Hi Ana, the county health service is about to tender for mobile UV-C disinfection towers, and I want us in it. Cleaners push one into an emptied room, plug it in, leave, and start it from the corridor. The lamp unit also has to lift out of its cart, because they want to treat ambulances with it. Price counts heavily in the scoring. Plan on 200 towers a year, a making cost under $4,000 each and no more than $20,000 of tooling in all.

It needs 1,140 W of UV-C lamps on an ordinary 120 V, 15 A outlet, drawing 12 A at most. It should judge its run time from the UV-C that comes back from the room, and go dark when anything moves, even if the processor has hung. It must pass an 800 mm doorway and stay under 1.7 m so the pusher can see over it. The whole tower may weigh 40 kg, and the lamp unit 20 kg, since one person lifts it with both hands. The grips must take a proof load of four times the lamp unit's weight. With its wheels blocked it mustn't tip on a 10 degree ramp, whichever way the wheels point. A spill on top must not reach the electrics, and the hospitals' technicians must be able to change lamps on site with hand tools.

Towers travel in pairs, and the partner cart is fixed: an 86 mm wide nose above a tongue with an upright 12 mm pin, which ends 485 mm above the floor. Yours has to catch that pin and let it go. The radio remote and door sensor are a separate job. We have machining, sheet metal, welding, finishing and electronics assembly in house, and the usual moulders, foundries, forges, extruders, spinners, printers and rubber people nearby.

The designer's answer:

**What the brief comes down to**

The tower is tall, has to be narrow, and carries its heavy parts in the half that is lifted. Three cases set the sizes: the ramp, the lift by the grips, and the whole weight on one caster. My first mass estimate was 28 kg. Adding up the pieces gives about 32 kg (314 N), with the lamp unit at about 18 kg, so the specification and my sums use the heavier figure.

**1. Twelve lamps in one ring**

Twelve twin-tube lamps of 95 W give the 1,140 W. Two tiers of six would make a slimmer column, but they add a 535 mm lamp length to a 1,495 mm tower and break the 1.7 m limit. The lamps stand every 30 degrees on a 248 mm circle. Their contacts are all at the lower end, so their wiring stays under the deck. Double-ended tubes would need wires up in the UV-C.

Input is 1,280 W / 120 V = 10.7 A. Six two-lamp ballasts stand below the lamps, round a six-sided chassis.

**2. The mirror is also the air duct**

A bright 1050 aluminium tube, 160 mm across and 1 mm thick, stands inside the lamp ring. A separate duct would add a part and take room. Four M8 tie rods clamp the tube between deck and top plate.

The fan is the only powered axis. If all 1,280 - 1,140 = 140 W is lost below the deck, a 10 K rise needs 140 / (1.2 x 1,005 x 10) = 0.0116 m³/s, or 42 m³/h. The 120 mm fan is rated at 130 m³/h in free air. Air enters through 3 mm slots, passes the ballasts and rises in the tube. Two 4 mm jets cool each lamp, and the rest leaves sideways through eleven outlets under the top plate.

**3. A socket instead of a clamped platform**

The lamp unit could stand on a flat cart and be clamped, but a clamp can be forgotten. Instead it drops 169 mm into the cart's drum, from the rim's top to the shelf. Six acetal rails guide it with 0.9 mm of play. Cones over its feet steer it in from about 15 mm off centre.

The drum is 2 mm aluminium sheet, rolled and welded. Rolled sheet isn't truly round, so nothing fits its bore: the frame's discs clear it by 3 mm, and six angles slide up to 2 mm to meet the wall.

**4. Feet wide enough for the ramp**

The centre of mass is estimated at 571 mm up and 5 mm off the axis. A 10 degree ramp needs 571 x tan 10 = 101 mm to the tipping edge. The swivels stand at radius 237 mm. With the wheels trailed square to the edge, the worst case, 237 / 1.414 - 35 - 5 = 128 mm is left, which gives 12.6 degrees.

The base plate is 8 mm steel because its weight lies low, at 130 mm. More ballast would help against a shove, but 10 kg of it breaks the 40 kg limit.

Each outrigger is 12 mm 6061 plate. With the whole weight on one outward-trailing caster, the moment at the outer bolt is 314 N x 160 mm = 50 N m. Across 64 mm of metal beside the bolt hole that is about 33 MPa, against 240 MPa yield.

Two neighbouring casters, on the side away from the partner cart, have toe brakes. On a level floor, one alone would stop the tower rolling away, but not swinging about that caster.

**5. A cage that guards, lifts and opens**

Twenty-four 3.2 mm stainless uprights leave 36 mm gaps and cover 24 x 3.2 / 943 = 8% of the circumference. A solid quartz sleeve would keep every finger out, but it would break and couldn't carry the lift.

Each cage half has a grab hoop of 8 mm rod, with 30 mm for the fingers on both sides of its middle stay. Proof load is 4 x 175 N / 2 = 350 N a hoop. It runs through the uprights to a 2 by 12 mm strap on edge, then through three wire eyes to M5 screws in the deck. Sleeves, splices and screwed laps join the halves, so they work as one tube. A one-piece cage would be stiffer, but its rings don't pass the crown, which would have to come off first for every lamp.

**6. Dark without the processor**

Six motion sensors with 100 degree views stand every 60 degrees round the crown, so their views overlap. The coil supply of both lamp relays runs through the motion switch and a thermal cut-out. Motion or a broken lead therefore drops the relays whatever the software does, and only a new start from the radio sets the latch again.

Four UV-C photodiodes measure what returns. Their diffusers sit in 1.6 mm deep seats and stand 1 mm proud of the panels, whose lower edges shade them from the lamps' direct light.

**7. Catching the partner's pin**

An acetal block has a mouth that narrows from 138 to 86 mm and centres the nose. A bought rotary latch has a 14 mm throat for the 12 mm pin, and a thumb lever at the block's side lets it go. The pin ends 15 mm below the cover plate and 14.6 mm above the hook's top, which allows for carts standing at different heights on a sill.

**How the pieces are made**

At 200 a year, with $20,000 for tooling, I keep special tools to an extrusion die, the crown's forming tool and simple spinning and bending tools.

- Drum, discs, panels, chassis and gussets: laser-cut, then rolled or folded where needed.
- Housing: six lengths of one 6063 extrusion with screw ports in the section. A rolled shell would need separate fastening strips.
- Deck, rim, outriggers and coupling block: milled, because they carry pockets, grooves or blind threads.
- Cage: bent wire and laser-cut 304, welded and electropolished.
- Crown: thermoformed ASA with no upward opening. An injection mould of that size would take too much of the tooling money.
- Bought: casters, latch, lamps, holders, ballasts, fan, switchgear, sensors and cord.

**Wiring**

Mains enters through a C20 inlet, 15 A breaker, two-pole switch and filter. Inside the tower, mains wires are 14 AWG with PTFE insulation, which bears UV-C. The crown's screened cable climbs a tie rod inside the mirror tube, passes a gland, and ends in 170 mm of loose wires so the crown can be lifted off.

**Assembly and service**

1. Screw base plate, pillars, shelf, rails and rim together; lower them into the drum; then fix the angles, first to the drum and then to the plate.
2. Add the coupling, then push in the outriggers with their casters and bolt them.
3. Build deck, fan, rods, chassis and ballasts; add the floor, wired on the bench; close the housing.
4. Lower the mirror tube and top plate, tighten the rods, fit the crown, plug in the lamps and close the cage.
5. Seat the lamp unit and test earth, insulation and every stop.

To change a lamp, its cage half comes off: six M5, four M4 and two M3 screws out, and eight set screws eased. The two lamps at the partings need both halves off.

**Check against the brief**

- Lamp power and current: met, 1,140 W and 10.7 A.
- Doorway: met as drawn, 664 mm with opposite wheels trailed outward, brake pedal included. Not with the longer outriggers below: two abreast they measure 2 x ((479 + 10) / 1.414 + 45) = 782 mm across the pads, and one wheel turned outward makes that 815 mm, or 835 mm if it has a brake pedal, so that is missed: these outriggers have to fold or draw in for a doorway.
- Height: met, 1,495 mm.
- Lamp unit lifts out of its cart: met, it is free after 169 mm. Standing alone in an ambulance, it misses the 20% push described below: that takes 0.2 x 1,102 = 220 mm to the tipping edge, and its feet give 123 x cos 30 + 9 = 116 mm. It needs a wider stand or a strap to the vehicle, and the model has neither.
- Mass: met on estimate as drawn, 32 kg and 18 kg; to be weighed with the longer outriggers and thicker hoops.
- Ramp: met by calculation, 12.6 degrees at the worst wheel position; to be tilt-tested.
- Grip proof load: to be tested. I estimate 110 MPa in uprights, rings and hoops, against 215 MPa yield.
- Dark on motion, run time from returned UV-C, spills: provided for, to be tested.
- Lamp change with hand tools: met.
- Partner's pin: height met on a level floor; catching, release and sills to be tested with the partner cart.
- Making cost and tooling: not costed. Laser-cut sheet, one stave section and few special tools serve them.

Weak spots, three of them missed needs:

- A push of 314 x 128 / 1,112 = 36 N at the hoops can tip the tower when its wheels are blocked. It must be held and walked over cords and sills. IEC 61010-1 asks it to stand 20% of its weight, 63 N, pushing at the top. It stands 314 x 128 / 1,495 = 27 N, so that is missed. It needs longer outriggers: 0.2 x 1,495 = 299 mm to the tipping edge, so swivels at (299 + 35 + 5) x 1.414 = 479 mm. Their strength, their room beside the partner cart and their way through the doorway have to be worked out first. The model that follows has none of these, the brakes and thicker hoops below, or the lamp unit's stand or strap, and can't be released until it has them all.
- With both brakes on, the tower can still shift by up to 2 x 35 = 70 mm, as the forks turn above their blocked wheels. On a 10 degree ramp the brakes hold only if they are downhill. Uphill, their two wheels carry as little as 314 x (128 - 101) / 335 = 25 N, against a pull of 314 x sin 10 = 55 N, and the tower slides. It must be held there, or turned, and that can't stay so: all four casters need brakes that lock both wheel and fork, which aren't in the model yet.
- The lamp unit jams if lifted by one hoop.
- Laying it down on a hoop's end leaves little margin: about 105 N against an estimated 116 N at first yield. It should bear 1.5 x 105 = 158 N before yield, so that is missed. The hoops need thicker rod, and they and the cage under them have to be worked out again for that load; that takes some of the 2 kg the lamp unit has left.

design.py (build123d, millimetres) builds the pieces and their assembly, and ends with product, the parts list, where each made piece names the folder of its shop programs. Its other words: bodies: what moves as one, the first standing still; joins: how the copies of a body hold; joints: a tree, each at 0 in the pose drawn; after: joints that move first; holds_by: the pair that keeps a setting, or hand, or load; stops: copies that meet at the end of a range; rolls: how it runs on the floor; order: each copy with the way it comes from, and how far; show: about six seconds of the product at work; comes_out: pulls right out; along: threaded on before the wire is fixed; yearly: how many are made in a year; spec: the ratings, loads, sizes and flows of such a product; drives: what moves each axis; harnesses: wires and cables with their ends, holds and runs, cut to length. Part 1 of 3:

FILE: design.py
"""Mobile UV-C disinfection tower: a twelve-lamp, 1,140 W emitter that lifts out of a four-caster cart."""

from math import asin, atan, cos, degrees, radians, sin, sqrt, tan

from build123d import *


STANDING = (Align.CENTER, Align.CENTER, Align.MIN)
HANGING = (Align.CENTER, Align.CENTER, Align.MAX)
CLEARANCE = {3: 3.4, 4: 4.5, 5: 5.5, 6: 6.6, 8: 9}
M4_SINK_D = 9  # ISO 10642
CLINCH_HOLE = {3: 4.2, 4: 5.4, 5: 6.4}


def polar(radius, angle):
    return radius * cos(radians(angle)), radius * sin(radians(angle))


def corners(x, y):
    return [(x, y), (-x, y), (-x, -y), (x, -y)]


def spot(place, x=0, y=0, z=0):
    """Where a point of a placed piece lies."""
    return [round(v, 3) for v in (place * Pos(x, y, z)).position]


def heading(place, x=0, y=0, z=0):
    return spot(Location((0, 0, 0), place.orientation), x, y, z)


# Angles round the tower
QUARTERS = range(0, 360, 90)
SEAM_ANGLES = range(0, 360, 60)  # stave seams, ballasts, cage eyes
FACE_ANGLES = range(30, 360, 60)  # staves, feet, sensor panels, crown lugs
LAMP_ANGLES = range(15, 360, 30)
UV_ANGLES = range(45, 360, 90)
RAIL_ANGLES = range(45, 360, 60)
HALF_ANGLES = (15, 195)  # the middles of the cage's two halves
PARTING_ANGLES = [a - 90 for a in HALF_ANGLES]
UPRIGHT_OFFSETS, EYE_OFFSETS = [15 * k - 82.5 for k in range(12)], (-75, -15, 45)
UPRIGHT_ANGLES, EYE_ANGLES = [[a + offset for a in HALF_ANGLES for offset in offsets] for offsets in (UPRIGHT_OFFSETS, EYE_OFFSETS)]
DOCK_ANGLE, INLET_ANGLE, TRAIL_ANGLE = 225, 90, 248

# Casters and outriggers
WHEEL_D, WHEEL_W, HUB_D, AXLE_D, TRAIL = 100, 30, 74, 8, 35
CASTER_H, CASTER_PLATE_T, SWIVEL_R = 138, 3, 237  # against tipping, each caster stands as far out as the pad covers its plate
CASTER_HOLES = corners(38, 22.5)  # standard caster top plate, 76 x 45
AXLE_DROP = CASTER_H - WHEEL_D / 2
PEDAL_PIVOT, PEDAL_SWING = (50, -25), 12
ARM_T, ARM_W, ARM_ROOT, ARM_EDGE, PAD_R, PAD_D = 12, 72, 48, 2, 247, 90
ARM_BOLTS, GUSSET_SCREWS = (62, 112), (130, 172)
ARM_CBORE_D, ARM_CBORE_H, CASTER_TAP, CASTER_DRILL = 11, 6.5, 8.6, 10.2
GUSSET_T, GUSSET_H, GUSSET_ROOT, GUSSET_TIP, GUSSET_CORNER, GUSSET_TAP = 10, 78, 95, 214, 13, 17
ARM_TOP = CASTER_H + ARM_T

# Drum
DRUM_R, DRUM_T, DRUM_Z, DRUM_H, WINDOW_PLAY = 162.5, 2, 114, 444, 1.2
DRUM_BORE = DRUM_R - DRUM_T
DRUM_WINDOWS = [(ARM_W, CASTER_H, ARM_T), (GUSSET_T, ARM_TOP, GUSSET_H)]  # width, sill, height
ARCH_R, ARCH_H = 112, 54
BAND_T, BAND_Z, BAND_H, BAND_GLUE, BAND_GAP = 0.5, 251, 239, 0.05, 0.2
DRUM_SEAM, DRUM_SCREW_ANGLES, DRUM_SCREW_HOLE = 35, (25, 65, 115, 150, 300, 335), 6.4
RIM_R, RIM_BORE, RIM_T, RIM_Z, RIM_EDGE, RIM_LEAD, RIM_GROOVE = 165.5, 147.5, 6, 556, 2, 1.5, 4
GROOVE_LEADS, BEAD_RELIEF = (1.5, 1), 7  # the groove's mouth catches an edge that lies 2.5 inside or 2 outside its place
BEAD_RELIEFS = [polar(DRUM_BORE, DRUM_SEAM + a) for a in SEAM_ANGLES]  # one meets the seam whichever way the rim is screwed on
RIM_SINK, DRUM_MIDDLE = DRUM_Z + DRUM_H - RIM_Z, DRUM_R - DRUM_T / 2

# Frame inside the drum: a steel base plate that keeps the weight low, three pillars, the shelf and six rails
# Both discs pass the rolled drum with 3 to spare all round; six angles slide out by up to 2 either way to meet it as it is.
BASE_T, BASE_BITE_AT, BASE_BITE_R, BASE_BORE, SEAM_RELIEF = 8, 40, 25, 104, 7
BASE_Z = CASTER_H - BASE_T
SHELF_T, SHELF_TOP, SHELF_BORE, DISC_R = 4, 393, 220, DRUM_BORE - 3
ANGLE_T, ANGLE_W, ANGLE_LEG, ANGLE_BEND, ANGLE_HOLE, ANGLE_FLOAT_HOLE = 3, 16, 26, 4, 17, 9
ANGLE_R = sqrt(DRUM_BORE**2 - (ANGLE_W / 2) ** 2)
ANGLE_SCREWS, DRUM_SCREW_Z = [polar(ANGLE_R - ANGLE_HOLE, a) for a in DRUM_SCREW_ANGLES], CASTER_H + ANGLE_HOLE
HAND_HOLE_D, HAND_HOLES = 50, [polar(97, a) for a in (45, 135, 315)]  # fingers reach the angles through these
PILLAR_D, PILLAR_TAP, PILLARS = 12, 14, [polar(140, a) for a in (45, 160, 290)]
PILLAR_H = SHELF_TOP - SHELF_T - CASTER_H
RAIL_T, RAIL_W, RAIL_R, RAIL_SCREW_R, RAIL_TAP, RAIL_LEAD = 12, 25, 152.9, 154.5, 14, 1.5
RAIL_H, RAIL_FOOT_R, RAIL_FOOT, RAIL_HEEL = RIM_Z - SHELF_TOP, 151.5, (-7, 7), 2
RAIL_SCREWS = [tuple(spot(Rot(0, 0, a), RAIL_FOOT_R, y)[:2]) for a in RAIL_ANGLES for y in RAIL_FOOT]

# Coupling: this is the latch cart of a pair. Its partner, a model of its own, has an 86 wide nose above a tongue with an upright 12 mm pin
DOCK_Z, DOCK_H, DOCK_W, DOCK_TIP, DOCK_THROAT, DOCK_CORNER = 460, 40, 174, 245, 213, 7
DOCK_MOUTH_W, DOCK_THROAT_W, DOCK_PLATE_T, DOCK_HEEL = 138, 86, 3, 2
DOCK_SCREWS = [(-25, 9), (-13, 31), (13, 31), (25, 9)]  # angle and height of each insert
DOCK_INSERT_D, DOCK_INSERT_L, DOCK_INSERT_HOLE, DOCK_SMALL_TAP = 7, 10, 12, 15
DOCK_PLATE_HOLES = [(228, 70), (158, 74), (158, -74), (228, -70)]
LATCH_T, LATCH_SKIN, LATCH_W, LATCH_BACK, LATCH_PLAY, LATCH_CORNER = 13, 2.5, 96, 167, 0.5, 7
PIN_SEAT, LATCH_THROAT, FUNNEL_START, FUNNEL_ANGLE, LATCH_LOBE = 190, 14, 206.5, 42, 12
PIN_WAY_W = 18  # on a level floor the pin ends 25 above the block's underside: it can rise 15, or sink 14.6 and still fill the hook
LATCH_HOLES, LATCH_RIVETS = [(204, 37), (204, -37)], [(221, 36), (221, -36)]
HOOK_PIVOT, HOOK_SWING, PAWL_PIVOT, PAWL_SWING, LEVER_L, LEVER_WAY = (PIN_SEAT, -15), 55, (173, -25), 20, 88, (36, 64)

# Housing
FOOT_H, FOOT_D, FLOOR_T, HOUSING_R = 12, 22, 4, 146
CONE_D, CONE_H, CONE_LAND = 46, 15, 1.5
FLOOR_Z = SHELF_TOP + FOOT_H + CONE_H
FLOOR_TOP = FLOOR_Z + FLOOR_T
DECK_Z, DECK_T = 821, 18
DECK_TOP = DECK_Z + DECK_T
STAVE_H, STAVE_BORE, STAVE_FIELD_R, STAVE_HALF = DECK_Z - FLOOR_TOP, 141.5, 143.5, 29.9
STAVE_RIBS = [(-STAVE_HALF, -20), (-10.3, -8.2), (-2.2, 2.2), (8.2, 10.3), (20, STAVE_HALF)]
PORT_R, PORT_ANGLE, PORT_D, PORT_TAP = 140.5, 26.8, 3.3, 14
PORTS = [polar(PORT_R, side * PORT_ANGLE) for side in (-1, 1)]
STAVE_SCREWS = [polar(PORT_R, a + side * PORT_ANGLE) for a in FACE_ANGLES for side in (-1, 1)]
SLOT_W, SLOT_L, SLOT_Z, SLOT_Y = 3, 222, 691, (-41.5, -30.5, -14.5, 14.5, 30.5, 41.5)
INLET_Z, INLET_SEAT, INLET_PLATE_T, INLET_PLATE, INLET_WINDOW = 690, 143.6, 3, (56, 146), (35, 128)
INLET_RECESS, INLET_CORNER = (INLET_PLATE[0] + 2, INLET_PLATE[1] + 2), 4
INLET_PLATE_HOLES, INLET_EARS = corners(23.4, 60), [(0, 21), (0, -21)]  # IEC 60320 C20 flange
BREAKER_BUSH, BREAKER_FLAT, BONDING_WASHER_T = 10, 4.2, 0.4
INLET_CUTOUT, SWITCH_CUTOUT, BREAKER_UP, SWITCH_UP, ROCKER_SWING = (25, 32.5), (22.2, 30.2), 44, -46, 20

# Socket deck, fan, core and lamps
DECK_POCKET_R, DECK_POCKET_H, DECK_BORE, DECK_CBORE_D, DECK_CBORE_H, DECK_TAP = 100, 10, 116, 8, 4.5, 9
DECK_CEILING = DECK_Z + DECK_POCKET_H
FAN_W, FAN_T, FAN_HOLES, GUARD_T = 120, 25, corners(52.5, 52.5), 2  # 120 mm fan, holes on a 105 square
TRUNK_AT, TRUNK_HOLE, TRUNK_D, GLAND_H = (68, -20), 10, 5, 22
LAMP_R, LAMP_L, TUBE_D, TUBE_Y = 124, 535, 17.5, 10.5
LAMP_BASE, LAMP_PINS, LAMP_SINK = (44, 23.6), (-16.5, -5.5, 5.5, 16.5), 6  # 2G11 to IEC 60061
HOLDER, HOLDER_PLAY, HOLDER_DROP, HOLDER_FLANGE_T = (49, 28), 0.6, 10, 2.5
HOLDER_HOLES = [(105.2, 12), (105.2, -12)]
CORE_R, CORE_T, CORE_SEAM, JET_D, JET_Z = 80, 1, 120, 4, (900, 1320)
CORE_TAB, CORE_TAB_HOLE, CORE_TAB_ANGLES = (4.5, 2), 5, (15, 165, 255)  # they centre and clock the core
CORE_TABS, CORE_TAB_SINK = [polar(CORE_R - CORE_T / 2, a) for a in CORE_TAB_ANGLES], 3
OUTLET_ARC, OUTLET_H, OUTLET_Z, OUTLET_ANGLES = 20, 22, 1350, [a for a in range(0, 360, 30) if a != CORE_SEAM]
ROD_D, ROD_R, ROD_Z, ROD_L, ROD_THREAD, ROD_CHAMFER = 8, 72, 819, 595, 24, 0.8
CLIP_Z, CLIP_T, CLIP_W, CLIP_BEND, CLIP_RIVETS, RIVET_HOLE = 1261, 0.5, 18, 2, (-4.5, 4.5), 3.1
CLIP_SPREAD, CLIP_WRAP, CLIP_FLARE, CLIP_NECK, CLIP_LIP = 15, 55, 85, 1, 12
CLIP_PRELOAD = 3  # degrees that each arm is bent further than it sits: 3 N on the tube, and a free mouth of 44 for the 38.5 lamp
TOP_Z, TOP_R, TOP_H, TOP_T, TOP_BEND, TOP_BORE = 1398, 142.5, 22.5, 2, 4, 12.5
CORE_H = TOP_Z - DECK_TOP

# Ballast chassis
CHASSIS_R, CHASSIS_T, CHASSIS_BEND, CHASSIS_EDGE, CHASSIS_FOLD = 84, 2, 2, 34, 60
CHASSIS_ANGLES, CHASSIS_LOW, CHASSIS_HIGH, CHASSIS_WINDOW = (0, 120, 240), 82, 386, (44, 190)
TAB_W, TAB_TIP, TAB_HOLE, LEG_W, LEG_TIP, LEG_HOLE = 18, 115, 108, 22, 104, 96  # the first leg lands between the relays, 4 clear of each
TIE_EARS, TIE_EAR, TIE_SLOT = (116, 176, 260, 346), (6, 16), (3, 7)
BALLAST_L, BALLAST_CASE, BALLAST_UP, BALLAST_HOLES = 240, (35, 60, 216), 210, (-114, 114)
BALLAST_FLANGE_T, EARTHING_WASHER_T = 1, 0.5
CUTOUT_UP, CUTOUT_HOLES, SENSE_UP, SENSE_HOLES = 352, (-12, 12), 58, (-18, 18)
CHASSIS_FACE = CHASSIS_R + CHASSIS_T

# Switchgear on the emitter's floor: its place and half the pitch of its screws
EAR_T, EAR_WASHER_T, TAB_H, FILTER_H, RELAY_H, SOLID_RELAY_H, BLOCK_H = 2, 0.8, 8, 30, 28, 23, 24
GEAR = {
    "filter": (Pos(28, 88, FLOOR_TOP), 37.5),
    "relay 1": (Pos(98, 42, FLOOR_TOP) * Rot(0, 0, -90), 22),
    "relay 2": (Pos(98, -42, FLOOR_TOP) * Rot(0, 0, -90), 22),
    "block": (Pos(0, 0, FLOOR_TOP), 48),
    "supply": (Pos(-98, 0, FLOOR_TOP) * Rot(0, 0, 90), 50),
}
GEAR_HOLES = [tuple(spot(place, side * half)[:2]) for place, half in GEAR.values() for side in (-1, 1)]
FEET, EARTH_AT = [polar(HOUSING_R - CONE_D / 2, a) for a in FACE_ANGLES], (-27, 119)
EARTH_WASHER_T, EARTH_LUG_UP, EARTH_LUG_T = 0.6, 5.3, 0.8
EARTH_SEATS = (FLOOR_TOP, FLOOR_TOP + EARTH_LUG_UP + EARTH_LUG_T)
BOARD_T, BOARD_CORNER, STANDOFF_H, STANDOFF_D = 1.6, 3, 12, 4.2
MAIN_BOARD, MAIN_BOARD_HOLES, MAIN_BOARD_AT = (100, 70), corners(45, 30), Pos(24, -74, FLOOR_Z + STANDOFF_H)
MAIN_PLUGS = {"supply": (-43, 13), "coils": (44, 1), "fan": (6, 28), "cutout": (-8, 28), "sense": (44, 15), "crown": (26, 28)}
STANDOFFS = [tuple(spot(MAIN_BOARD_AT, *hole)[:2]) for hole in MAIN_BOARD_HOLES]

# Cage: two halves, each with a handle; one comes off to change the lamps behind it. At both partings a sleeve closes each ring,
# a splice the strap, and a screwed lap the handles, so that the halves work as one tube and the handles as one ring.
# It is sized for 304 as welding leaves it (yield 215 MPa). In uprights, rings and handles, four times the emitter's weight gives 110 MPa,
# 200 N upward anywhere on one handle 150, 100 N sideways 185 (the cart tips at 36 to 59), and 50 N on any crossing 165, with 2.1 of the 11.6 to the lamps.
WIRE_D, RING_D, CAGE_R, UPRIGHT_Z, UPRIGHT_L, RING_Z, HALF_ARC = 3.2, 4, 150.1, 823, 595, (979, 1112, 1248, 1414), 179
WIRE_CHAMFER = 0.4
SET_DOWN, BOW_SET_DOWN = 0.3, 0.2  # crossing wires sink into each other as they are resistance-welded
RING_R = CAGE_R - (WIRE_D + RING_D) / 2 + SET_DOWN
EYE_SEAT = CAGE_R - WIRE_D / 2
STRAP_T, STRAP_H, STRAP_Z, STRAP_BORE = 2, 12, 832, 146.7
EYE_BEND, EYE_LEG, EYE_LOW, EYE_HIGH, EYE_TAP = 5.1, 17, 826.5, 1427, 13  # 1 of play each side of an M5 screw
EYE_PAD_W, EYE_PAD_H, EYE_WASHER_T = 14, 10.5, 2
EYE_RISE = (1, 2)  # the lower eyes hook under their screws and take the lift; the upper ones have 3 of end play
HOOP_D, HOOP_R, HOOP_BEND, HOOP_Z, BOW_Z = 8, 186, 10, RING_Z[1], RING_Z[0]
HOOP_HALF, STAY_HALF, HOOP_H = UPRIGHT_OFFSETS[-1], UPRIGHT_OFFSETS[6], HOOP_Z - BOW_Z
BOW_R = CAGE_R + (WIRE_D + HOOP_D) / 2 - BOW_SET_DOWN
HOOP_TURN, BOW_TURN = degrees(asin(HOOP_BEND / (HOOP_R - HOOP_BEND))), degrees(atan(HOOP_BEND / BOW_R))  # what a corner takes of each arc
LEG_R, STAY_LEG = BOW_R / cos(radians(BOW_TURN)), polar(BOW_R + BOW_SET_DOWN, STAY_HALF)
STAY_BRIDGE = sqrt((HOOP_R - HOOP_D - HOOP_BEND) ** 2 - (STAY_LEG[1] - HOOP_BEND) ** 2) + HOOP_BEND
SLEEVE_D, SLEEVE_L, SLEEVE_BORE, SLEEVE_MOUTH, SLEEVE_ECCENTRIC, SLEEVE_SCREW, SLEEVE_TURN = 8, 26, 4.8, 5.6, 0.7, -7, 1
SLEEVE_R = sqrt((RING_R - RING_D / 2) ** 2 - (SLEEVE_L / 2) ** 2) + SLEEVE_BORE / 2
SET_SCREW_L, SET_SCREW_DIP = 3, 45  # the key passes under the handles' lap
LAP_T, LAP_H, LAP_R, LAP_END, LAP_COPE, LAP_SCREWS, LAP_HOLE = 4, 10, 168.5, 12, 2.5, (-6, 6), 5
SPLICE_HALF, SPLICE_SCREW, SPLICE_HOLE, SPLICE_BORE = 5.5, -2.2, 4, STRAP_BORE + STRAP_T  # degrees from the parting
ANCHOR_T, ANCHOR_BACK, ANCHOR_TOE, ANCHOR_NOSE, ANCHOR_SLOPE = 12, 119, 136, 11, (11, 16)
ANCHOR_SCREWS, ANCHOR_TAP, ANCHOR_UP = (123, 132), 11.5, EYE_HIGH - TOP_Z - TOP_T
ANCHOR_HOLES = [polar(r, a) for a in SEAM_ANGLES for r in ANCHOR_SCREWS]

# Crown
CROWN_Z, CROWN_R, CROWN_H, CROWN_EDGE, CROWN_DRAFT = 1419, 147, 67, 5, 1
CROWN_WALL, CROWN_ROOF = 2.5, 2.4  # from 5 mm sheet; the roof is drawn furthest, and comes out thinner than the skirt
CROWN_BORE = CROWN_R - CROWN_WALL
LUG_W, LUG_H, LUG_ROOT, LUG_R, LUG_UP, LUG_SLOPE, DRAFT = 45, 9, 96, 145.6, 62, 0.5, tan(radians(CROWN_DRAFT))
LUG_BLEND, HUB_R, NOTCH_W, NOTCH_H, NOTCH_CORNER = 2, 30, 15, 15, 2  # raised middle, and notches behind the cage's eyes
SLIT_D, SLIT_W, SLIT_UP, SLIT_AT = 40, 3, 31, 161
PANEL_Z, PANEL_H, PANEL_T, PANEL_HALF, PANEL_CHAMFER = 1424, 45, 3, 20, 2
PANEL_R = CROWN_R + PANEL_T
LENS_Z, LENS_D, LENS_BARREL, LENS_SEAT, SENSOR_PLAY, SENSOR_BACK = 1443.5, 32, 24, 148.4, 0.5, 124
DOME_Z, DOME_D, DOME_BARREL, DOME_OFFSET, DOME_NUT = 1448, 15, 12, 15, CROWN_BORE - 0.45
DOME_SINK, DOME_RIM, DOME_PROUD = 1.6, 1.4, 1  # the panel shades the diffuser from the tower's own lamps
STATUS_ANGLE, STATUS_Z, STATUS_D, STATUS_L = 120, 1455, 6, 16  # status lamp at the back
# The crown stands on the top plate's rim by six blocks, whose tongues hang 4 clear of its wall. Four screws, tight in that wall,
# pin the tongues through soft bushes, so the forming's wall, size and growth with heat set no fit. Cage and sensors take no part in it.
BRACKET_W, BRACKET_T, BRACKET_TOP, BRACKET_CORNER, TONGUE_W, TONGUE_T, TONGUE_TIP = 36, 12, 1463, 3.5, 18, 3, 1401.5
BRACKET_CEMENT = 0.2
BRACKET_R = CROWN_BORE - BRACKET_CEMENT
BRACKET_BACK, BRACKET_FOOT = BRACKET_R - BRACKET_T, TOP_Z + TOP_H + DRAFT * (CROWN_R - TOP_R + TOP_T)
CROWN_SCREW_ANGLES, CROWN_SCREW_Z, BUSH_HOLE, BUSH_FLANGE_T = (30, 150, 210, 330), 1408.5, 7, 1
BUSH_DROP = LENS_Z - CROWN_SCREW_Z - DRAFT * (CROWN_R - BRACKET_BACK - TONGUE_T / 2)
CROWN_BOARD, CROWN_BOARD_HOLES, POST_D, POST_H, POST_BORE = (110, 96), corners(49, 42), 14, 8, 4
CROWN_BOARD_AT = Pos(0, 0, CROWN_Z + CROWN_H - CROWN_ROOF - POST_H) * Rot(180, 0, 0)
MOTION_PLUGS = [(38, 22), (0, 40), (-38, 22), (-38, -22), (0, -40), (38, -22)]
UV_PLUGS, TRUNK_PLUG, STATUS_PLUG = corners(30, 38), (14, -27), (-16, 40)


def sector(inner, outer, start, end):
    """Part of a ring, between two angles."""
    with BuildSketch() as shape:
        with BuildLine():
            far = CenterArc((0, 0), outer, start, end - start)
            near = CenterArc((0, 0), inner, start, end - start)
            Line(near @ 0, far @ 0)
            Line(near @ 1, far @ 1)
        make_face()
    return shape.sketch


def facing(radius, angle, z):
    """A plane that looks outward from the tower's axis, with its y upward."""
    return Plane((*polar(radius, angle), z), x_dir=(*polar(1, angle + 90), 0), z_dir=(*polar(1, angle), 0))


def leaning(angle):
    """Tips a sensor panel, and what it carries, on to the draft of the crown's skirt."""
    foot = Rot(0, 0, angle) * Pos(CROWN_R, 0, PANEL_Z)
    return foot * Rot(0, -CROWN_DRAFT, 0) * foot.inverse()


def on_panel(radius, angle, z):
    return leaning(min(FACE_ANGLES, key=lambda a: abs(a - angle))) * facing(radius, angle, z).location


STATUS_AT = leaning(STATUS_ANGLE) * facing(CROWN_R, STATUS_ANGLE, STATUS_Z).location
CROWN_HOLES = [([on_panel(CROWN_R, a, LENS_Z) for a in FACE_ANGLES], LENS_BARREL + SENSOR_PLAY),
               ([on_panel(CROWN_R, a, DOME_Z) for a in UV_ANGLES], DOME_BARREL + SENSOR_PLAY), ([STATUS_AT], STATUS_D)]


# ---------------------------------------------------------------- cart


def half_angle(width, radius=DRUM_BORE):
    return degrees(asin((width / 2 + WINDOW_PLAY) / radius))


def make_drum():
    """Rolled shell with a T window for each outrigger and a toe arch under the coupling."""
    with BuildPart() as drum:
        with BuildSketch():
            Circle(DRUM_R)
            Circle(DRUM_BORE, mode=Mode.SUBTRACT)
        extrude(amount=DRUM_H)
        for width, low, high in DRUM_WINDOWS:
            with BuildSketch(Plane.XY.offset(low - DRUM_Z - WINDOW_PLAY)):
                for a in QUARTERS:
                    add(sector(DRUM_BORE - 2, DRUM_R + 2, a - half_angle(width), a + half_angle(width)))
            extrude(amount=high + 2 * WINDOW_PLAY, mode=Mode.SUBTRACT)
        for reach in (0.7, 1.1):
            with BuildSketch(facing(reach * DRUM_R, DOCK_ANGLE, ARCH_H - ARCH_R)):
                Ellipse(reach * ARCH_R, ARCH_R)
                split(bisect_by=Plane.XZ, keep=Keep.BOTTOM)
        loft(ruled=True, mode=Mode.SUBTRACT)
        with Locations(*[facing(DRUM_R, DOCK_ANGLE + a, DOCK_Z + z - DRUM_Z) for a, z in DOCK_SCREWS]):
            Hole(CLEARANCE[6] / 2, 2 * DRUM_T)
        with Locations(*[facing(DRUM_R, a, DRUM_SCREW_Z - DRUM_Z) for a in DRUM_SCREW_ANGLES]):
            Hole(DRUM_SCREW_HOLE / 2, 2 * DRUM_T)
    return drum.part


def make_band():
    """Thin wrap bonded round the drum; its ends meet at the back."""
    inner = DRUM_R + BAND_GLUE
    notch = half_angle(DOCK_W, DRUM_R)
    with BuildPart() as band:
        extrude(sector(inner, inner + BAND_T, INLET_ANGLE + BAND_GAP, INLET_ANGLE + 360 - BAND_GAP), BAND_H, dir=(0, 0, 1))
        with BuildSketch(Plane.XY.offset(DOCK_Z - WINDOW_PLAY - BAND_Z)):
            add(sector(DRUM_BORE, DRUM_R + 2, DOCK_ANGLE - notch, DOCK_ANGLE + notch))
        extrude(amount=DOCK_H, mode=Mode.SUBTRACT)
    return band.part


def frame_disc(bore):
    """A ring inside the drum, with holes for the pillars and a relief for the bead of the drum's seam."""
    with BuildSketch() as disc:
        Circle(DISC_R)
        Circle(bore / 2, mode=Mode.SUBTRACT)
        with Locations(polar(DRUM_R, DRUM_SEAM)):
            Circle(SEAM_RELIEF, mode=Mode.SUBTRACT)
        with Locations(*PILLARS):
            Circle(CLEARANCE[6] / 2, mode=Mode.SUBTRACT)
    return disc.sketch


def make_base_plate():
    # Carries the outriggers, the pillars and the drum
    with BuildPart() as plate:
        with BuildSketch():
            add(frame_disc(BASE_BORE))
            with Locations((-BASE_BITE_AT, -BASE_BITE_AT)):  # open behind the toe arch
                RectangleRounded(DRUM_R, DRUM_R, BASE_BITE_R, align=Align.MAX, mode=Mode.SUBTRACT)
            with Locations(*[polar(r, a) for a in QUARTERS for r in ARM_BOLTS]):
                Circle(CLEARANCE[8] / 2, mode=Mode.SUBTRACT)
            with Locations(*ANGLE_SCREWS):
                Circle(ANGLE_FLOAT_HOLE / 2, mode=Mode.SUBTRACT)
            with Locations(*HAND_HOLES):
                Circle(HAND_HOLE_D / 2, mode=Mode.SUBTRACT)
        extrude(amount=BASE_T)
    return plate.part


def make_drum_angle():
    # Its two legs are alike. The drum's screw draws it to the wall, and only then is it clamped to the base plate
    with BuildPart() as angle:
        with BuildSketch(Plane.XZ):
            with BuildLine():
                outer = FilletPolyline((-ANGLE_LEG, 0), (0, 0), (0, ANGLE_LEG), radius=ANGLE_BEND + ANGLE_T)
                inner = FilletPolyline((-ANGLE_LEG, ANGLE_T), (-ANGLE_T, ANGLE_T), (-ANGLE_T, ANGLE_LEG), radius=ANGLE_BEND)
                Line(outer @ 0, inner @ 0)
                Line(outer @ 1, inner @ 1)
            make_face()
        extrude(amount=ANGLE_W / 2, both=True)
        with Locations(Pos(-ANGLE_HOLE, 0, ANGLE_T), facing(0, 0, ANGLE_HOLE)):
            Hole(CLINCH_HOLE[5] / 2, 2 * ANGLE_T)
    return angle.part


def make_pillar():
    # Takes the emitter's weight from the shelf to the base plate
    with BuildPart() as pillar:
        Cylinder(PILLAR_D / 2, PILLAR_H, align=STANDING)
        with Locations((0, 0, 0), (0, 0, PILLAR_H)):
            Hole(3, PILLAR_TAP)
    return pillar.part


def make_seat_shelf():
    # The ring on which the emitter's feet stand
    with BuildPart() as shelf:
        with BuildSketch():
            add(frame_disc(SHELF_BORE))
            with Locations(*RAIL_SCREWS):
                Circle(CLEARANCE[4] / 2, mode=Mode.SUBTRACT)
        extrude(amount=SHELF_T)
    return shelf.part


def make_guide_rail():
    # Guides the emitter with 0.9 of play and carries the rim; on their way in, the six round the drum's mouth for the rim's groove
    with BuildPart() as rail:
        Box(RAIL_T, RAIL_W, RAIL_H, align=STANDING)
        chamfer(rail.edges().group_by(Axis.Z)[-1].sort_by(Axis.X)[0], RAIL_LEAD)
        chamfer(rail.edges().group_by(Axis.Z)[0].sort_by(Axis.X)[-1], RAIL_HEEL)
        with Locations(*[(RAIL_FOOT_R - RAIL_R, y, 0) for y in RAIL_FOOT], (RAIL_SCREW_R - RAIL_R, 0, RAIL_H)):
            Hole(2, RAIL_TAP)
    return rail.part


def make_rim():
    with BuildPart() as rim:
        with BuildSketch(Plane.XZ) as section:
            with Locations((RIM_BORE, 0)):
                Rectangle(RIM_R - RIM_BORE, RIM_T, align=Align.MIN)
            fillet(section.vertices().group_by(Axis.Y)[-1].sort_by(Axis.X)[-1], RIM_EDGE)
            chamfer(section.vertices().group_by(Axis.Y)[-1].sort_by(Axis.X)[0], RIM_LEAD)
            with Locations((DRUM_MIDDLE, 0)):  # the groove that seats on the drum's edge
                Rectangle(RIM_GROOVE, 2 * RIM_SINK, mode=Mode.SUBTRACT)
            for side, lead in zip((-1, 1), GROOVE_LEADS):
                chamfer(section.vertices().sort_by_distance((DRUM_MIDDLE + side * RIM_GROOVE / 2, 0))[0], lead)
        revolve(axis=Axis.Z)
        with Locations(*BEAD_RELIEFS):
            Hole(BEAD_RELIEF / 2, RIM_SINK)
        with Locations(*[(*polar(RAIL_SCREW_R, a), RIM_T) for a in RAIL_ANGLES]):  # flush screws
            CounterSinkHole(CLEARANCE[4] / 2, M4_SINK_D / 2, counter_sink_angle=90)
    return rim.part


def outrigger_outline():
    with BuildSketch() as outline:
        with Locations((ARM_ROOT, 0)):
            RectangleRounded(PAD_R - ARM_ROOT, ARM_W, 6, align=(Align.MIN, Align.CENTER))
        with Locations((PAD_R, 0)):
            Circle(PAD_D / 2)
        fillet(outline.vertices().filter_by_position(Axis.X, DRUM_R, PAD_R), 8)
    return outline.sketch


def make_outrigger():
    """Arm with a round bumper pad; the caster is screwed into blind holes, so the top stays smooth."""
    with BuildPart() as arm:
        extrude(outrigger_outline(), ARM_T)
        fillet(arm.edges().group_by(Axis.Z)[-1], ARM_EDGE)
        with Locations(*[(r, 0) for r in ARM_BOLTS]):
            Hole(4)
        with Locations(*[Pos(r, 0) * Rot(180, 0, 0) for r in GUSSET_SCREWS]):
            CounterBoreHole(CLEARANCE[6] / 2, ARM_CBORE_D / 2, ARM_CBORE_H)
        with Locations(*[(SWIVEL_R + x, y) for x, y in CASTER_HOLES]):
            Hole(3, CASTER_TAP)
            Hole(2.5, CASTER_DRILL)
    return arm.part


def gusset_outline():
    with BuildSketch() as outline:
        # The tail inside the drum slopes down
        Polygon((GUSSET_ROOT, 0), (GUSSET_TIP, 0), (GUSSET_TIP, GUSSET_H), (DRUM_BORE - 15, GUSSET_H), (GUSSET_ROOT, 28), align=None)
        fillet(outline.vertices().filter_by_position(Axis.Y, 1, GUSSET_H), GUSSET_CORNER)
    return outline.sketch


def make_gusset():
    with BuildPart() as gusset:
        with BuildSketch(Plane.XZ):
            add(gusset_outline())
        extrude(amount=GUSSET_T / 2, both=True)
        with Locations(*[(r, 0) for r in GUSSET_SCREWS]):
            Hole(3, GUSSET_TAP)
    return gusset.part


def dock_outline():
    heel = sqrt(DRUM_R**2 - (DOCK_W / 2 - DOCK_HEEL) ** 2)
    half = [(DOCK_THROAT, DOCK_THROAT_W / 2), (DOCK_TIP, DOCK_MOUTH_W / 2), (DOCK_TIP, DOCK_W / 2), (heel, DOCK_W / 2)]
    with BuildSketch() as outline:
        Polygon(*half, *[(x, -y) for x, y in reversed(half)], align=None)
        fillet(outline.vertices().group_by(Axis.X)[1], 2 * DOCK_CORNER)
        fillet(outline.vertices().group_by(Axis.X)[-1], DOCK_CORNER)
        Circle(DRUM_R, mode=Mode.SUBTRACT)
    return outline.sketch


def latch_pocket():
    with BuildSketch() as pocket:
        with Locations((LATCH_BACK - LATCH_PLAY, 0)):
            RectangleRounded(DOCK_TIP - LATCH_BACK - 5, LATCH_W + 2 * LATCH_PLAY, LATCH_CORNER, align=(Align.MIN, Align.CENTER))
    return pocket.sketch


def lever_way():
    # Leads the release lever out through the block's far side
    with BuildSketch() as way:
        with Locations((LATCH_BACK - LATCH_PLAY, 2 * LATCH_CORNER - LATCH_W / 2)):
            RectangleRounded(*LEVER_WAY, LATCH_CORNER, align=(Align.MIN, Align.MAX))
    return way.sketch


def pin_way():
    # Lets the partner's pin ride up and down over a sill, 2 clear of the latch's throat and funnel
    side, flare = PIN_WAY_W / 2, 25
    half = [(PIN_SEAT, side), (FUNNEL_START, side), (FUNNEL_START + flare, side + flare * tan(radians(FUNNEL_ANGLE)))]
    with BuildSketch() as way:
        Polygon(*[(x, -y) for x, y in half], *reversed(half), align=None)
        with Locations((PIN_SEAT, 0)):
            Circle(side)
    return way.sketch


def make_coupling_block():
    """Its V mouth centres the partner cart's nose."""
    with BuildPart() as block:
        extrude(dock_outline(), DOCK_H)
        extrude(latch_pocket(), LATCH_T, mode=Mode.SUBTRACT)
        extrude(lever_way(), LATCH_T, mode=Mode.SUBTRACT)
        extrude(pin_way(), DOCK_H, mode=Mode.SUBTRACT)
        with Locations(*[(*p, LATCH_T) for p in LATCH_HOLES], *[(*p, DOCK_H) for p in DOCK_PLATE_HOLES]):
            Hole(2, DOCK_SMALL_TAP)
        with Locations(*[facing(DRUM_R, a, z) for a, z in DOCK_SCREWS]):
            Hole(DOCK_INSERT_D / 2, DOCK_INSERT_HOLE)
    return block.part


def make_coupling_plate():
    with BuildPart() as plate:
        extrude(dock_outline(), DOCK_PLATE_T)
        with Locations(*[(*p, DOCK_PLATE_T) for p in DOCK_PLATE_HOLES]):
            CounterSinkHole(CLEARANCE[4] / 2, M4_SINK_D / 2, counter_sink_angle=90)
    return plate.part


def make_latch_case():
    """Two riveted plates, whose lobes funnel the partner's pin into a parallel throat."""
    side, throat = LATCH_W / 2, LATCH_THROAT / 2
    half = [(PIN_SEAT, throat), (FUNNEL_START, throat), (FUNNEL_START + (side - throat) / tan(radians(FUNNEL_ANGLE)), side), (LATCH_BACK, side)]
    with BuildPart() as case:
        with BuildSketch() as outline:
            Polygon(*half, *[(x, -y) for x, y in reversed(half)], align=None)
            fillet(outline.vertices().group_by(Axis.X)[-1], LATCH_LOBE)
            fillet(outline.vertices().group_by(Axis.X)[0], LATCH_CORNER)
            with Locations((PIN_SEAT, 0)):
                Circle(throat, mode=Mode.SUBTRACT)
        extrude(amount=LATCH_T)
        with Locations((DOCK_THROAT, 0, LATCH_T / 2)):
            Box(DOCK_W, DOCK_W, LATCH_T - 2 * LATCH_SKIN, mode=Mode.SUBTRACT)
        with Locations(HOOK_PIVOT, PAWL_PIVOT):
            Cylinder(2.5, LATCH_T, align=STANDING)
        with Locations(*LATCH_RIVETS):
            Cylinder(3, LATCH_T + 1, align=STANDING)
        with Locations(*LATCH_HOLES):
            Cylinder(5, LATCH_T, align=STANDING)
            Hole(CLEARANCE[4] / 2)
    return case.part


def make_latch_hook():
    """Forked jaw, sprung open: the partner's pin pushes it shut, and the pawl drops in behind its heel."""
    with BuildPart() as hook:
        with BuildSketch():
            Circle(7.5)
            Polygon((0, -6), (0, -13), (5, -12), (11, 7), (10.5, 17), (6.2, 18.5), (6.2, 8.5), (-6.2, 8.5), (-6.2, 22), (-11, 21), (-11, 8), (-6, -2), align=None)
            Circle(2.55, mode=Mode.SUBTRACT)
        extrude(amount=LATCH_T / 2 - LATCH_SKIN - 0.1, both=True)
    return hook.part


def make_latch_pawl():
    # Sprung against the hook; a thumb presses its lever toward the drum to uncouple
    reach, lever = HOOK_PIVOT[0] - PAWL_PIVOT[0] - 0.05, Rot(0, 0, PAWL_SWING - 90)
    with BuildPart() as pawl:
        with BuildSketch():
            Circle(4.5)
            Polygon((0, 0), (0, -4), (reach, -4), (reach, 0), align=None)
            with Locations(lever):
                Rectangle(LEVER_L, 7, align=(Align.MIN, Align.CENTER))
            Circle(2.55, mode=Mode.SUBTRACT)
        extrude(amount=LATCH_T / 2 - LATCH_SKIN - 0.1, both=True)
        with BuildSketch():
            with Locations(lever * Pos(LEVER_L - 6, 0)):
                SlotOverall(22, 9)
        extrude(amount=LATCH_T / 2, both=True)
    return pawl.part


def make_caster_plate():
    with BuildPart() as plate:
        with BuildSketch():
            RectangleRounded(92, 64, 9)
            with Locations(*CASTER_HOLES):
                Circle(3.5, mode=Mode.SUBTRACT)
        extrude(amount=-CASTER_PLATE_T)
        with BuildSketch(Plane.XZ):  # upper ball race and king pin
            Polygon((0, -3), (0, -19), (10, -19), (10, -16), (6, -16), (6, -8), (28, -8), (31, -3), align=None)
        revolve(axis=Axis.Z)
    return plate.part


def make_caster_fork(brake=False):
    horn = [(15, 0, 62, 62, 30), (34, 10, 72, 50, 17), (60, 23, 54, 44, 7), (AXLE_DROP, TRAIL, 27, 42, 2)]  # drop, middle, length, width, corner
    with BuildPart() as fork:
        for drop, middle, length, width, corner in horn:
            with BuildSketch(Plane.XY.offset(-drop)):
                with Locations((middle, 0)):
                    RectangleRounded(length, width, corner)
        loft()
        with BuildSketch(Plane.XZ) as race:
            Polygon((0, -8), (0, -16), (33, -16), (33, -8), align=None)
            fillet(race.vertices().group_by(Axis.X)[-1], 2.5)
        revolve(axis=Axis.Z)
        with Locations(Pos(TRAIL, 0, -AXLE_DROP) * Rot(90, 0, 0)):
            Cylinder(13, 41.6)
        with Locations((TRAIL, 0, -33)):
            Box(2 * WHEEL_D, WHEEL_W + 5, WHEEL_D, align=HANGING, mode=Mode.SUBTRACT)
        with Locations(Pos(TRAIL, 0, -AXLE_DROP) * Rot(90, 0, 0)):
            Cylinder(AXLE_D / 2, 44)
            with Locations((0, 0, 22), (0, 0, -22)):
                Cylinder(6.5, 3)
        with BuildSketch(Plane.XZ):
            Polygon((0, -8), (0, -19.2), (10.1, -19.2), (10.1, -15.9), (6.05, -15.9), (6.05, -8), align=None)
        revolve(axis=Axis.Z, mode=Mode.SUBTRACT)
        if brake:
            x, z = PEDAL_PIVOT
            with Locations((x - 8, 14, z), (x - 8, -14, z)):
                Box(26, 3, 10)
            with Locations(Pos(x, 0, z) * Rot(90, 0, 0)):
                Cylinder(2, 28)
    return fork.part


def make_brake_pedal():
    # On two neighbouring casters
    axle = Vector(TRAIL - PEDAL_PIVOT[0], -AXLE_DROP - PEDAL_PIVOT[1])
    shoe = (axle + Vector(*polar(WHEEL_D / 2 + 4, 50))).rotate(Axis.Z, PEDAL_SWING)
    with BuildPart() as pedal:
        with BuildSketch(Plane.XZ):
            Circle(4.5)
            Polygon((0, 4), (0, -4), (shoe.X - 3, shoe.Y), (shoe.X + 3, shoe.Y), (30, -9), align=None)
            with Locations(shoe):
                Circle(4)
            Circle(2.05, mode=Mode.SUBTRACT)
        extrude(amount=12.4, both=True)
        with BuildSketch(Plane.XZ):
            with Locations((35, -9)):
                SlotOverall(40, 7, rotation=-8)
        extrude(amount=18, both=True)
    return pedal.part


def make_caster_wheel():
    """Wheel centre with its bearing and dished thread guards."""
    half = [(AXLE_D / 2 + 0.05, 17.3), (12, 17.3), (31, 14.5), (31, 12.5), (34, 12.5), (34, 14.5), (HUB_D / 2, 14.5), (HUB_D / 2, 5), (HUB_D / 2 + 3, 5)]
    with BuildPart() as wheel:
        with BuildSketch():
            Polygon(*[(r, -y) for r, y in half], *reversed(half), align=None)
        revolve(axis=Axis.Y)
    return wheel.part


def make_caster_tyre():
    with BuildPart() as tyre:
        with BuildSketch() as section:
            with Locations((HUB_D / 2, 0)):
                Rectangle((WHEEL_D - HUB_D) / 2, WHEEL_W, align=(Align.MIN, Align.CENTER))
                Rectangle(6, 10, mode=Mode.SUBTRACT)
            fillet(section.vertices().group_by(Axis.X)[-1], 10)
        revolve(axis=Axis.Y)
    return tyre.part


# ---------------------------------------------------------------- housing


def stave_section():
    """A sixth of the housing: a ribbed field between two fluted lands, with an open screw port behind each land."""
    with BuildSketch() as section:
        add(sector(STAVE_BORE, STAVE_FIELD_R, -STAVE_HALF, STAVE_HALF))
        for start, end in STAVE_RIBS:
            add(sector(STAVE_BORE, HOUSING_R, start, end))
        with Locations(*PORTS):
            Circle(4.3)
        with Locations(polar(HOUSING_R + 4, 23.3), polar(HOUSING_R + 4, -23.3)):
            Circle(5.2, mode=Mode.SUBTRACT)
        with Locations(Rot(0, 0, PORT_ANGLE) * Pos(PORT_R, 0), Rot(0, 0, -PORT_ANGLE) * Pos(PORT_R, 0)):
            Circle(PORT_D / 2, mode=Mode.SUBTRACT)
            Rectangle(6, 1.6, align=(Align.MAX, Align.CENTER), mode=Mode.SUBTRACT)
        flanks = section.edges().filter_by(GeomType.LINE)
        fillet([v for v in flanks.vertices() if Vector(v).length > STAVE_FIELD_R - 0.1], 0.8)
    return section.sketch

def stave_blank():
    with BuildPart() as blank:
        extrude(stave_section(), STAVE_H, dir=(0, 0, 1))
        with Locations(*[(*port, z) for port in PORTS for z in (0, STAVE_H)]):
            Hole(2, PORT_TAP)
    return blank.part


def make_vent_stave():
    with BuildPart() as stave:
        add(stave_blank())
        with BuildSketch(facing(HOUSING_R, 0, SLOT_Z - FLOOR_TOP)):
            with Locations(*[(y, 0) for y in SLOT_Y]):
                SlotOverall(SLOT_L, SLOT_W, rotation=90)
        extrude(amount=-15, mode=Mode.SUBTRACT)
    return stave.part


def make_inlet_stave():
    """The same section, its ribs faced off for the inlet plate."""
    with BuildPart() as stave:
        add(stave_blank())
        seat = facing(INLET_SEAT, 0, INLET_Z - FLOOR_TOP)
        with BuildSketch(seat):
            RectangleRounded(*INLET_RECESS, INLET_CORNER)
        extrude(amount=5, mode=Mode.SUBTRACT)
        with BuildSketch(seat):
            RectangleRounded(*INLET_WINDOW, INLET_CORNER)
        extrude(amount=-10, mode=Mode.SUBTRACT)
        with Locations(*[seat.location * Pos(*hole) for hole in INLET_PLATE_HOLES]):
            Hole(1.5, 10)
    return stave.part


def breaker_bush(play=0):
    """Its flat keeps the breaker from turning."""
    with BuildSketch() as bush:
        Circle(BREAKER_BUSH / 2 + play)
        split(bisect_by=Plane.YZ.offset(BREAKER_FLAT + play), keep=Keep.BOTTOM)
    return bush.sketch


def make_inlet_plate():
    with BuildPart() as plate:
        with BuildSketch():
            RectangleRounded(*INLET_PLATE, INLET_CORNER)
            RectangleRounded(*INLET_CUTOUT, 1, mode=Mode.SUBTRACT)
            with Locations((0, SWITCH_UP)):
                RectangleRounded(*SWITCH_CUTOUT, 0.5, mode=Mode.SUBTRACT)
            add(Pos(0, BREAKER_UP) * breaker_bush(0.2), mode=Mode.SUBTRACT)
            with Locations(*INLET_PLATE_HOLES):
                Circle(CLEARANCE[3] / 2, mode=Mode.SUBTRACT)
            with Locations(*INLET_EARS):
                Circle(1.5, mode=Mode.SUBTRACT)
        extrude(amount=INLET_PLATE_T)
    return plate.part


def make_emitter_floor():
    # Left bare, so that it earths the chassis, and through their screws the staves, deck and cage
    holes = [(STAVE_SCREWS + [polar(LEG_HOLE, a) for a in CHASSIS_ANGLES], CLEARANCE[4]), (GEAR_HOLES + FEET, 4),
             (STANDOFFS, STANDOFF_D), ([EARTH_AT], 5)]
    with BuildPart() as floor:
        with BuildSketch():
            Circle(HOUSING_R)
            for places, d in holes:
                with Locations(*places):
                    Circle(d / 2, mode=Mode.SUBTRACT)
        extrude(amount=FLOOR_T)
    return floor.part


def make_lead_cone():
    # Six of these, flush with the floor's edge, steer the emitter into the rim from 15 aside
    with BuildPart() as cone:
        with BuildSketch(Plane.XZ):
            Polygon((0, 0), (0, -CONE_H), (FOOT_D / 2, -CONE_H), (CONE_D / 2, -CONE_LAND), (CONE_D / 2, 0), align=None)
        revolve(axis=Axis.Z)
        Hole(CLEARANCE[4] / 2)
    return cone.part


def chassis_flange(tip, z, root):
    """Section of a flange that turns outward at height z from a wall that ends at root."""
    way = 1 if z > root else -1
    inside = z - way * CHASSIS_T
    with BuildSketch() as section:
        with BuildLine():
            FilletPolyline((CHASSIS_R, root), (CHASSIS_R, z), (tip, z), radius=CHASSIS_BEND + CHASSIS_T)
            FilletPolyline((CHASSIS_FACE, root), (CHASSIS_FACE, inside), (tip, inside), radius=CHASSIS_BEND)
            Line((CHASSIS_R, root), (CHASSIS_FACE, root))
            Line((tip, z), (tip, inside))
        make_face()
    return section.sketch


def chassis_holes(with_leg):
    """The openings in one face of a chassis panel, seen from outside."""
    with BuildSketch() as holes:
        with Locations((0, BALLAST_UP)):
            RectangleRounded(*CHASSIS_WINDOW, 8)
        with Locations(*[(0, BALLAST_UP + z) for z in BALLAST_HOLES]):
            Circle(CLINCH_HOLE[4] / 2)
        if with_leg:
            with Locations(*[(y, CUTOUT_UP) for y in CUTOUT_HOLES], *[(0, SENSE_UP + z) for z in SENSE_HOLES]):
                Circle(CLINCH_HOLE[3] / 2)
        else:
            with Locations(*[(CHASSIS_EDGE, z) for z in TIE_EARS]):
                RectangleRounded(*TIE_SLOT, 1)
    return holes.sketch


def make_chassis_panel():
    # Two faces of the six-sided air shaft, each for one ballast, with a leg and two tabs
    fold = Rot(0, 0, CHASSIS_FOLD)
    with BuildPart() as panel:
        with BuildSketch(Plane.XY.offset(CHASSIS_LOW)):
            with BuildLine():
                inner, outer = [
                    FilletPolyline((r, -CHASSIS_EDGE), (r, r * tan(radians(CHASSIS_FOLD / 2))), (fold * Pos(r, CHASSIS_EDGE)).position, radius=bend)
                    for r, bend in ((CHASSIS_R, CHASSIS_BEND), (CHASSIS_FACE, CHASSIS_BEND + CHASSIS_T))]
                for edge in (Pos(0, -CHASSIS_EDGE), fold * Pos(0, CHASSIS_EDGE)):
                    Line((edge * Pos(CHASSIS_R, 0)).position, (edge * Pos(CHASSIS_FACE, 0)).position)
            make_face()
        extrude(amount=CHASSIS_HIGH - CHASSIS_LOW, dir=(0, 0, 1))
        for angle in (0, CHASSIS_FOLD):
            with BuildSketch(Plane.XZ.rotated((0, 0, angle))):
                add(chassis_flange(TAB_TIP, STAVE_H, CHASSIS_HIGH))
            extrude(amount=TAB_W / 2, both=True)
        with BuildSketch(Plane.XZ):
            add(chassis_flange(LEG_TIP, 0, CHASSIS_LOW))
        extrude(amount=LEG_W / 2, both=True)
        with BuildSketch(facing(CHASSIS_R, CHASSIS_FOLD, 0)):  # ears for cable ties
            with Locations(*[(CHASSIS_EDGE, z) for z in TIE_EARS]):
                RectangleRounded(2 * TIE_EAR[0], TIE_EAR[1], 2)
        extrude(amount=CHASSIS_T)
        for angle in (0, CHASSIS_FOLD):
            with BuildSketch(facing(CHASSIS_R, angle, 0)):
                add(chassis_holes(angle == 0))
            extrude(amount=CHASSIS_T, mode=Mode.SUBTRACT)
        with Locations((LEG_HOLE, 0, 0), (TAB_HOLE, 0, STAVE_H), (*polar(TAB_HOLE, CHASSIS_FOLD), STAVE_H)):
            Hole(CLEARANCE[4] / 2, 2 * CHASSIS_T)
        with Locations((LEG_HOLE, 0, 0)):
            Hole(CLINCH_HOLE[4] / 2, 2 * CHASSIS_T)
    return panel.part


def deck_outline():
    """Round, with a flat pad under each eye of the cage."""
    with BuildSketch() as outline:
        Circle(HOUSING_R)
        with PolarLocations(EYE_SEAT, len(SEAM_ANGLES)):
            Polygon((0, -EYE_PAD_W / 2), (0, EYE_PAD_W / 2), (-4, EYE_PAD_W), (-4, -EYE_PAD_W), align=None)
        fillet([v for v in outline.vertices() if Vector(v).length < HOUSING_R + 0.1], 10)
    return outline.sketch


def make_socket_deck():
    """Carries the lamp holders, the fan and the tie rods, and closes the housing."""
    with BuildPart() as deck:
        extrude(deck_outline(), DECK_T)
        with BuildSketch(Plane.XY.offset(EYE_PAD_H)):  # the pads end under the cage's strap
            Circle(CAGE_R)
            Circle(HOUSING_R, mode=Mode.SUBTRACT)
        extrude(amount=DECK_T, mode=Mode.SUBTRACT)
        Hole(DECK_POCKET_R, DECK_POCKET_H)
        Hole(DECK_BORE / 2)
        with BuildSketch():
            with PolarLocations(LAMP_R, len(LAMP_ANGLES), LAMP_ANGLES[0]):
                SlotOverall(HOLDER[0] + HOLDER_PLAY, HOLDER[1] + HOLDER_PLAY, rotation=90)
        extrude(amount=DECK_T, mode=Mode.SUBTRACT)
        with Locations(*[Rot(0, 0, a) * Pos(*hole) for a in LAMP_ANGLES for hole in HOLDER_HOLES]):
            Hole(1.5, DECK_TAP)
        with Locations(*[polar(TAB_HOLE, a) for a in SEAM_ANGLES]):
            Hole(2, DECK_TAP)
        with Locations(*FAN_HOLES):
            Hole(2)
        with Locations(*[polar(ROD_R, a) for a in QUARTERS]):
            Hole(ROD_D / 2)
        with Locations(TRUNK_AT):
            Hole(TRUNK_HOLE / 2)
        with Locations(*[(*p, DECK_T) for p in CORE_TABS]):
            Hole(CORE_TAB_HOLE / 2, CORE_TAB_SINK)
        with Locations(*[(*p, DECK_T) for p in STAVE_SCREWS]):
            CounterBoreHole(CLEARANCE[4] / 2, DECK_CBORE_D / 2, DECK_CBORE_H)
        with Locations(*[facing(EYE_SEAT, a, EYE_LOW - DECK_Z) for a in SEAM_ANGLES]):
            Hole(2.5, EYE_TAP)
    return deck.part


# ---------------------------------------------------------------- lamp column


def make_tie_rod():
    # Threaded M8 at both ends
    with BuildPart() as rod:
        Cylinder(ROD_D / 2, ROD_L, align=STANDING)
        chamfer(rod.edges().filter_by(GeomType.CIRCLE), ROD_CHAMFER)
    return rod.part


CORE_HOLES = [(z - DECK_TOP, JET_D) for z in JET_Z] + [(CLIP_Z + z - DECK_TOP, RIVET_HOLE) for z in CLIP_RIVETS]


def make_reflector_core():
    """Mirror and air duct: the air leaves sideways between the lamps' tips, under the shelter of the top plate."""
    inner, tab = CORE_R - CORE_T, degrees(CORE_TAB[0] / (2 * CORE_R - CORE_T))
    with BuildPart() as core:
        with BuildSketch():
            Circle(CORE_R)
            Circle(inner, mode=Mode.SUBTRACT)
        extrude(amount=CORE_H)
        with BuildSketch(Plane.XY.offset(-CORE_TAB[1]), Plane.XY.offset(CORE_H)):
            add([sector(inner, CORE_R, a - tab, a + tab) for a in CORE_TAB_ANGLES])
        extrude(amount=CORE_TAB[1], dir=(0, 0, 1))
        with BuildSketch(Plane.XY.offset(OUTLET_Z - DECK_TOP)):
            add([sector(inner - 1, CORE_R + 1, a - OUTLET_ARC / 2, a + OUTLET_ARC / 2) for a in OUTLET_ANGLES])
        extrude(amount=OUTLET_H, dir=(0, 0, 1), mode=Mode.SUBTRACT)
        for z, d in CORE_HOLES:  # two cooling jets and two rivets behind each lamp
            with Locations(*[facing(CORE_R, a, z) for a in LAMP_ANGLES]):
                Hole(d / 2, 2 * CORE_T)
    return core.part


def clip_side(depth):
    """One side of a clip as its points from the middle of the back to the lip, at a depth below the face toward the lamp."""
    along = lambda length, angle: Vector(*polar(length, angle))
    tube, closing = Vector(LAMP_R - CORE_R, TUBE_Y), CLIP_SPREAD - CLIP_WRAP
    back, flare_r = CLIP_T - depth, CLIP_BEND + CLIP_T - depth
    cradle = tube + along(TUBE_D / 2 + depth, 90 + CLIP_SPREAD)
    corner = Vector(back, cradle.Y - (cradle.X - back) * tan(radians(CLIP_SPREAD)))
    neck = tube + along(TUBE_D / 2 + depth, 90 + closing)
    flare = neck + along(CLIP_NECK, closing)
    lip = flare + along(flare_r, closing + 90) + along(flare_r, closing + CLIP_FLARE - 90)
    return Vector(back, 0), corner, cradle, neck, flare, lip, lip + along(CLIP_LIP, closing + CLIP_FLARE)


def make_lamp_clip():
    # Two spring arms cradle the lamp's tubes
    with BuildPart() as clip:
        with BuildSketch():
            with BuildLine():
                for depth in (0, CLIP_T):
                    middle, corner, cradle, neck, flare, lip, tip = clip_side(depth)
                    FilletPolyline(middle, corner, cradle, radius=CLIP_BEND + depth)
                    RadiusArc(cradle, neck, TUBE_D / 2 + depth)
                    Line(neck, flare)
                    RadiusArc(flare, lip, depth - CLIP_BEND - CLIP_T)
                    Line(lip, tip)
                for end in (0, -1):
                    Line(clip_side(0)[end], clip_side(CLIP_T)[end])
            make_face()
        extrude(amount=CLIP_W / 2, both=True)
        mirror(about=Plane.XZ)
        with Locations(*[facing(0, 0, z) for z in CLIP_RIVETS]):
            Hole(RIVET_HOLE / 2)
    return clip.part


def make_top_plate():
    """Spun pan that the tie rods draw down on the core; it roofs the air duct, and a gland seals its middle."""
    with BuildPart() as pan:
        Cylinder(TOP_R, TOP_H, align=STANDING)
        fillet(pan.edges().sort_by(Axis.Z)[0], TOP_BEND + TOP_T)
        offset(amount=-TOP_T, openings=pan.faces().sort_by(Axis.Z)[-1])
        Hole(TOP_BORE / 2)
        with Locations(*[polar(ROD_R, a) for a in QUARTERS]):
            Hole(CLEARANCE[8] / 2)
        with Locations(*CORE_TABS):
            Hole(CORE_TAB_HOLE / 2)
        with Locations(*[facing(TOP_R, a, CROWN_SCREW_Z - TOP_Z) for a in CROWN_SCREW_ANGLES]):
            Hole(CLINCH_HOLE[4] / 2, 2 * TOP_T)
        with Locations(*ANCHOR_HOLES):
            Hole(CLEARANCE[4] / 2)
    return pan.part


def anchor_outline():
    low, high = ANCHOR_UP - ANCHOR_NOSE / 2, ANCHOR_UP + ANCHOR_NOSE / 2
    with BuildSketch() as outline:
        Polygon((ANCHOR_BACK, 0), (ANCHOR_TOE, 0), (ANCHOR_TOE, low), (EYE_SEAT, low), (EYE_SEAT, high),
                (ANCHOR_BACK + ANCHOR_SLOPE[0], high), (ANCHOR_BACK, high - ANCHOR_SLOPE[1]), align=None)
        fillet(outline.vertices().sort_by_distance((ANCHOR_TOE, low))[0], 4)
    return outline.sketch


def make_cage_anchor():
    # Stands in the top plate and reaches over its rim to an upper eye of the cage, 1.5 clear of the crown
    with BuildPart() as anchor:
        with BuildSketch(Plane.XZ):
            add(anchor_outline())
        extrude(amount=ANCHOR_T / 2, both=True)
        with Locations(*[(r, 0) for r in ANCHOR_SCREWS]):
            Hole(2, ANCHOR_TAP)
        with Locations(facing(EYE_SEAT, 0, ANCHOR_UP)):
            Hole(2.5, EYE_TAP)
    return anchor.part


def make_lamp():
    """Twin-tube low-pressure mercury lamp on a 2G11 base."""
    with BuildPart() as lamp:
        with Locations((0, TUBE_Y, 20), (0, -TUBE_Y, 20)):
            Cylinder(TUBE_D / 2, LAMP_L - 20, align=STANDING)
        fillet(lamp.edges().group_by(Axis.Z)[-1], 5)
        with Locations(Pos(0, 0, LAMP_L - 18) * Rot(90, 0, 0)):
            Cylinder(5, 2 * TUBE_Y)
        with BuildSketch():
            SlotOverall(*LAMP_BASE, rotation=90)
        extrude(amount=28)
        with Locations(*[(0, y) for y in LAMP_PINS]):
            Cylinder(1.2, 6.5, align=HANGING)
    return lamp.part


def make_lamp_holder():
    with BuildPart() as holder:
        with BuildSketch(Plane.XY.offset(-HOLDER_DROP)):
            SlotOverall(*HOLDER, rotation=90)
        extrude(amount=HOLDER_DROP + DECK_T)
        with BuildSketch():
            RectangleRounded(22.5, 31, 2, align=(Align.MAX, Align.CENTER))
            with Locations(*[(x - LAMP_R, y) for x, y in HOLDER_HOLES]):
                Circle(CLEARANCE[3] / 2, mode=Mode.SUBTRACT)
        extrude(amount=-HOLDER_FLANGE_T)
        with BuildSketch(Plane.XY.offset(DECK_T)):
            SlotOverall(LAMP_BASE[0] + 0.4, LAMP_BASE[1] + 0.4, rotation=90)
        extrude(amount=-LAMP_SINK, mode=Mode.SUBTRACT)
        with Locations(*[(0, y, DECK_T - LAMP_SINK) for y in LAMP_PINS]):
            Hole(1.2, 8)
    return holder.part


# ---------------------------------------------------------------- cage


def make_cage_ring():
    with BuildPart() as ring:
        with BuildSketch(Plane.XZ.rotated((0, 0, -HALF_ARC / 2))):
            with Locations((RING_R, 0)):
                Circle(RING_D / 2)
        revolve(axis=Axis.Z, revolution_arc=HALF_ARC)
    return ring.part


def make_ring_sleeve():
    """Welded on one end of a half ring; a set screw grips the other half's. The bore lies off centre, which leaves a wall for the thread."""
    with BuildPart() as sleeve:
        Cylinder(SLEEVE_D / 2, SLEEVE_L, rotation=(0, 90, 0))
        with Locations(Pos(-SLEEVE_L / 2, 0, -SLEEVE_ECCENTRIC) * Rot(0, -90, 0)):
            CounterSinkHole(SLEEVE_BORE / 2, SLEEVE_MOUTH / 2, counter_sink_angle=90)
        with Locations((SLEEVE_SCREW, 0, SLEEVE_D / 2)):  # set screw
            Hole(1.5, SLEEVE_D / 2)
    return sleeve.part


def make_cage_strap():
    # The lowest ring is flat bar on edge, which takes the lift from the uprights to the eyes
    with BuildPart() as strap:
        extrude(sector(STRAP_BORE, STRAP_BORE + STRAP_T, -HALF_ARC / 2, HALF_ARC / 2), STRAP_H, dir=(0, 0, 1))
        with Locations(facing(SPLICE_BORE, 90 + SPLICE_SCREW, STRAP_H / 2)):
            Hole(1.5, 2 * STRAP_T)
    return strap.part


def make_strap_splice():
    """Welded on one end of a strap, and screwed to the other half's."""
    with BuildPart() as splice:
        extrude(sector(SPLICE_BORE, SPLICE_BORE + LAP_T, SLEEVE_TURN - SPLICE_HALF, SLEEVE_TURN + SPLICE_HALF), STRAP_H, dir=(0, 0, 1))
        with Locations(facing(SPLICE_BORE + LAP_T, SPLICE_SCREW, STRAP_H / 2)):  # screw
            Hole(SPLICE_HOLE / 2, 2 * LAP_T)
    return splice.part
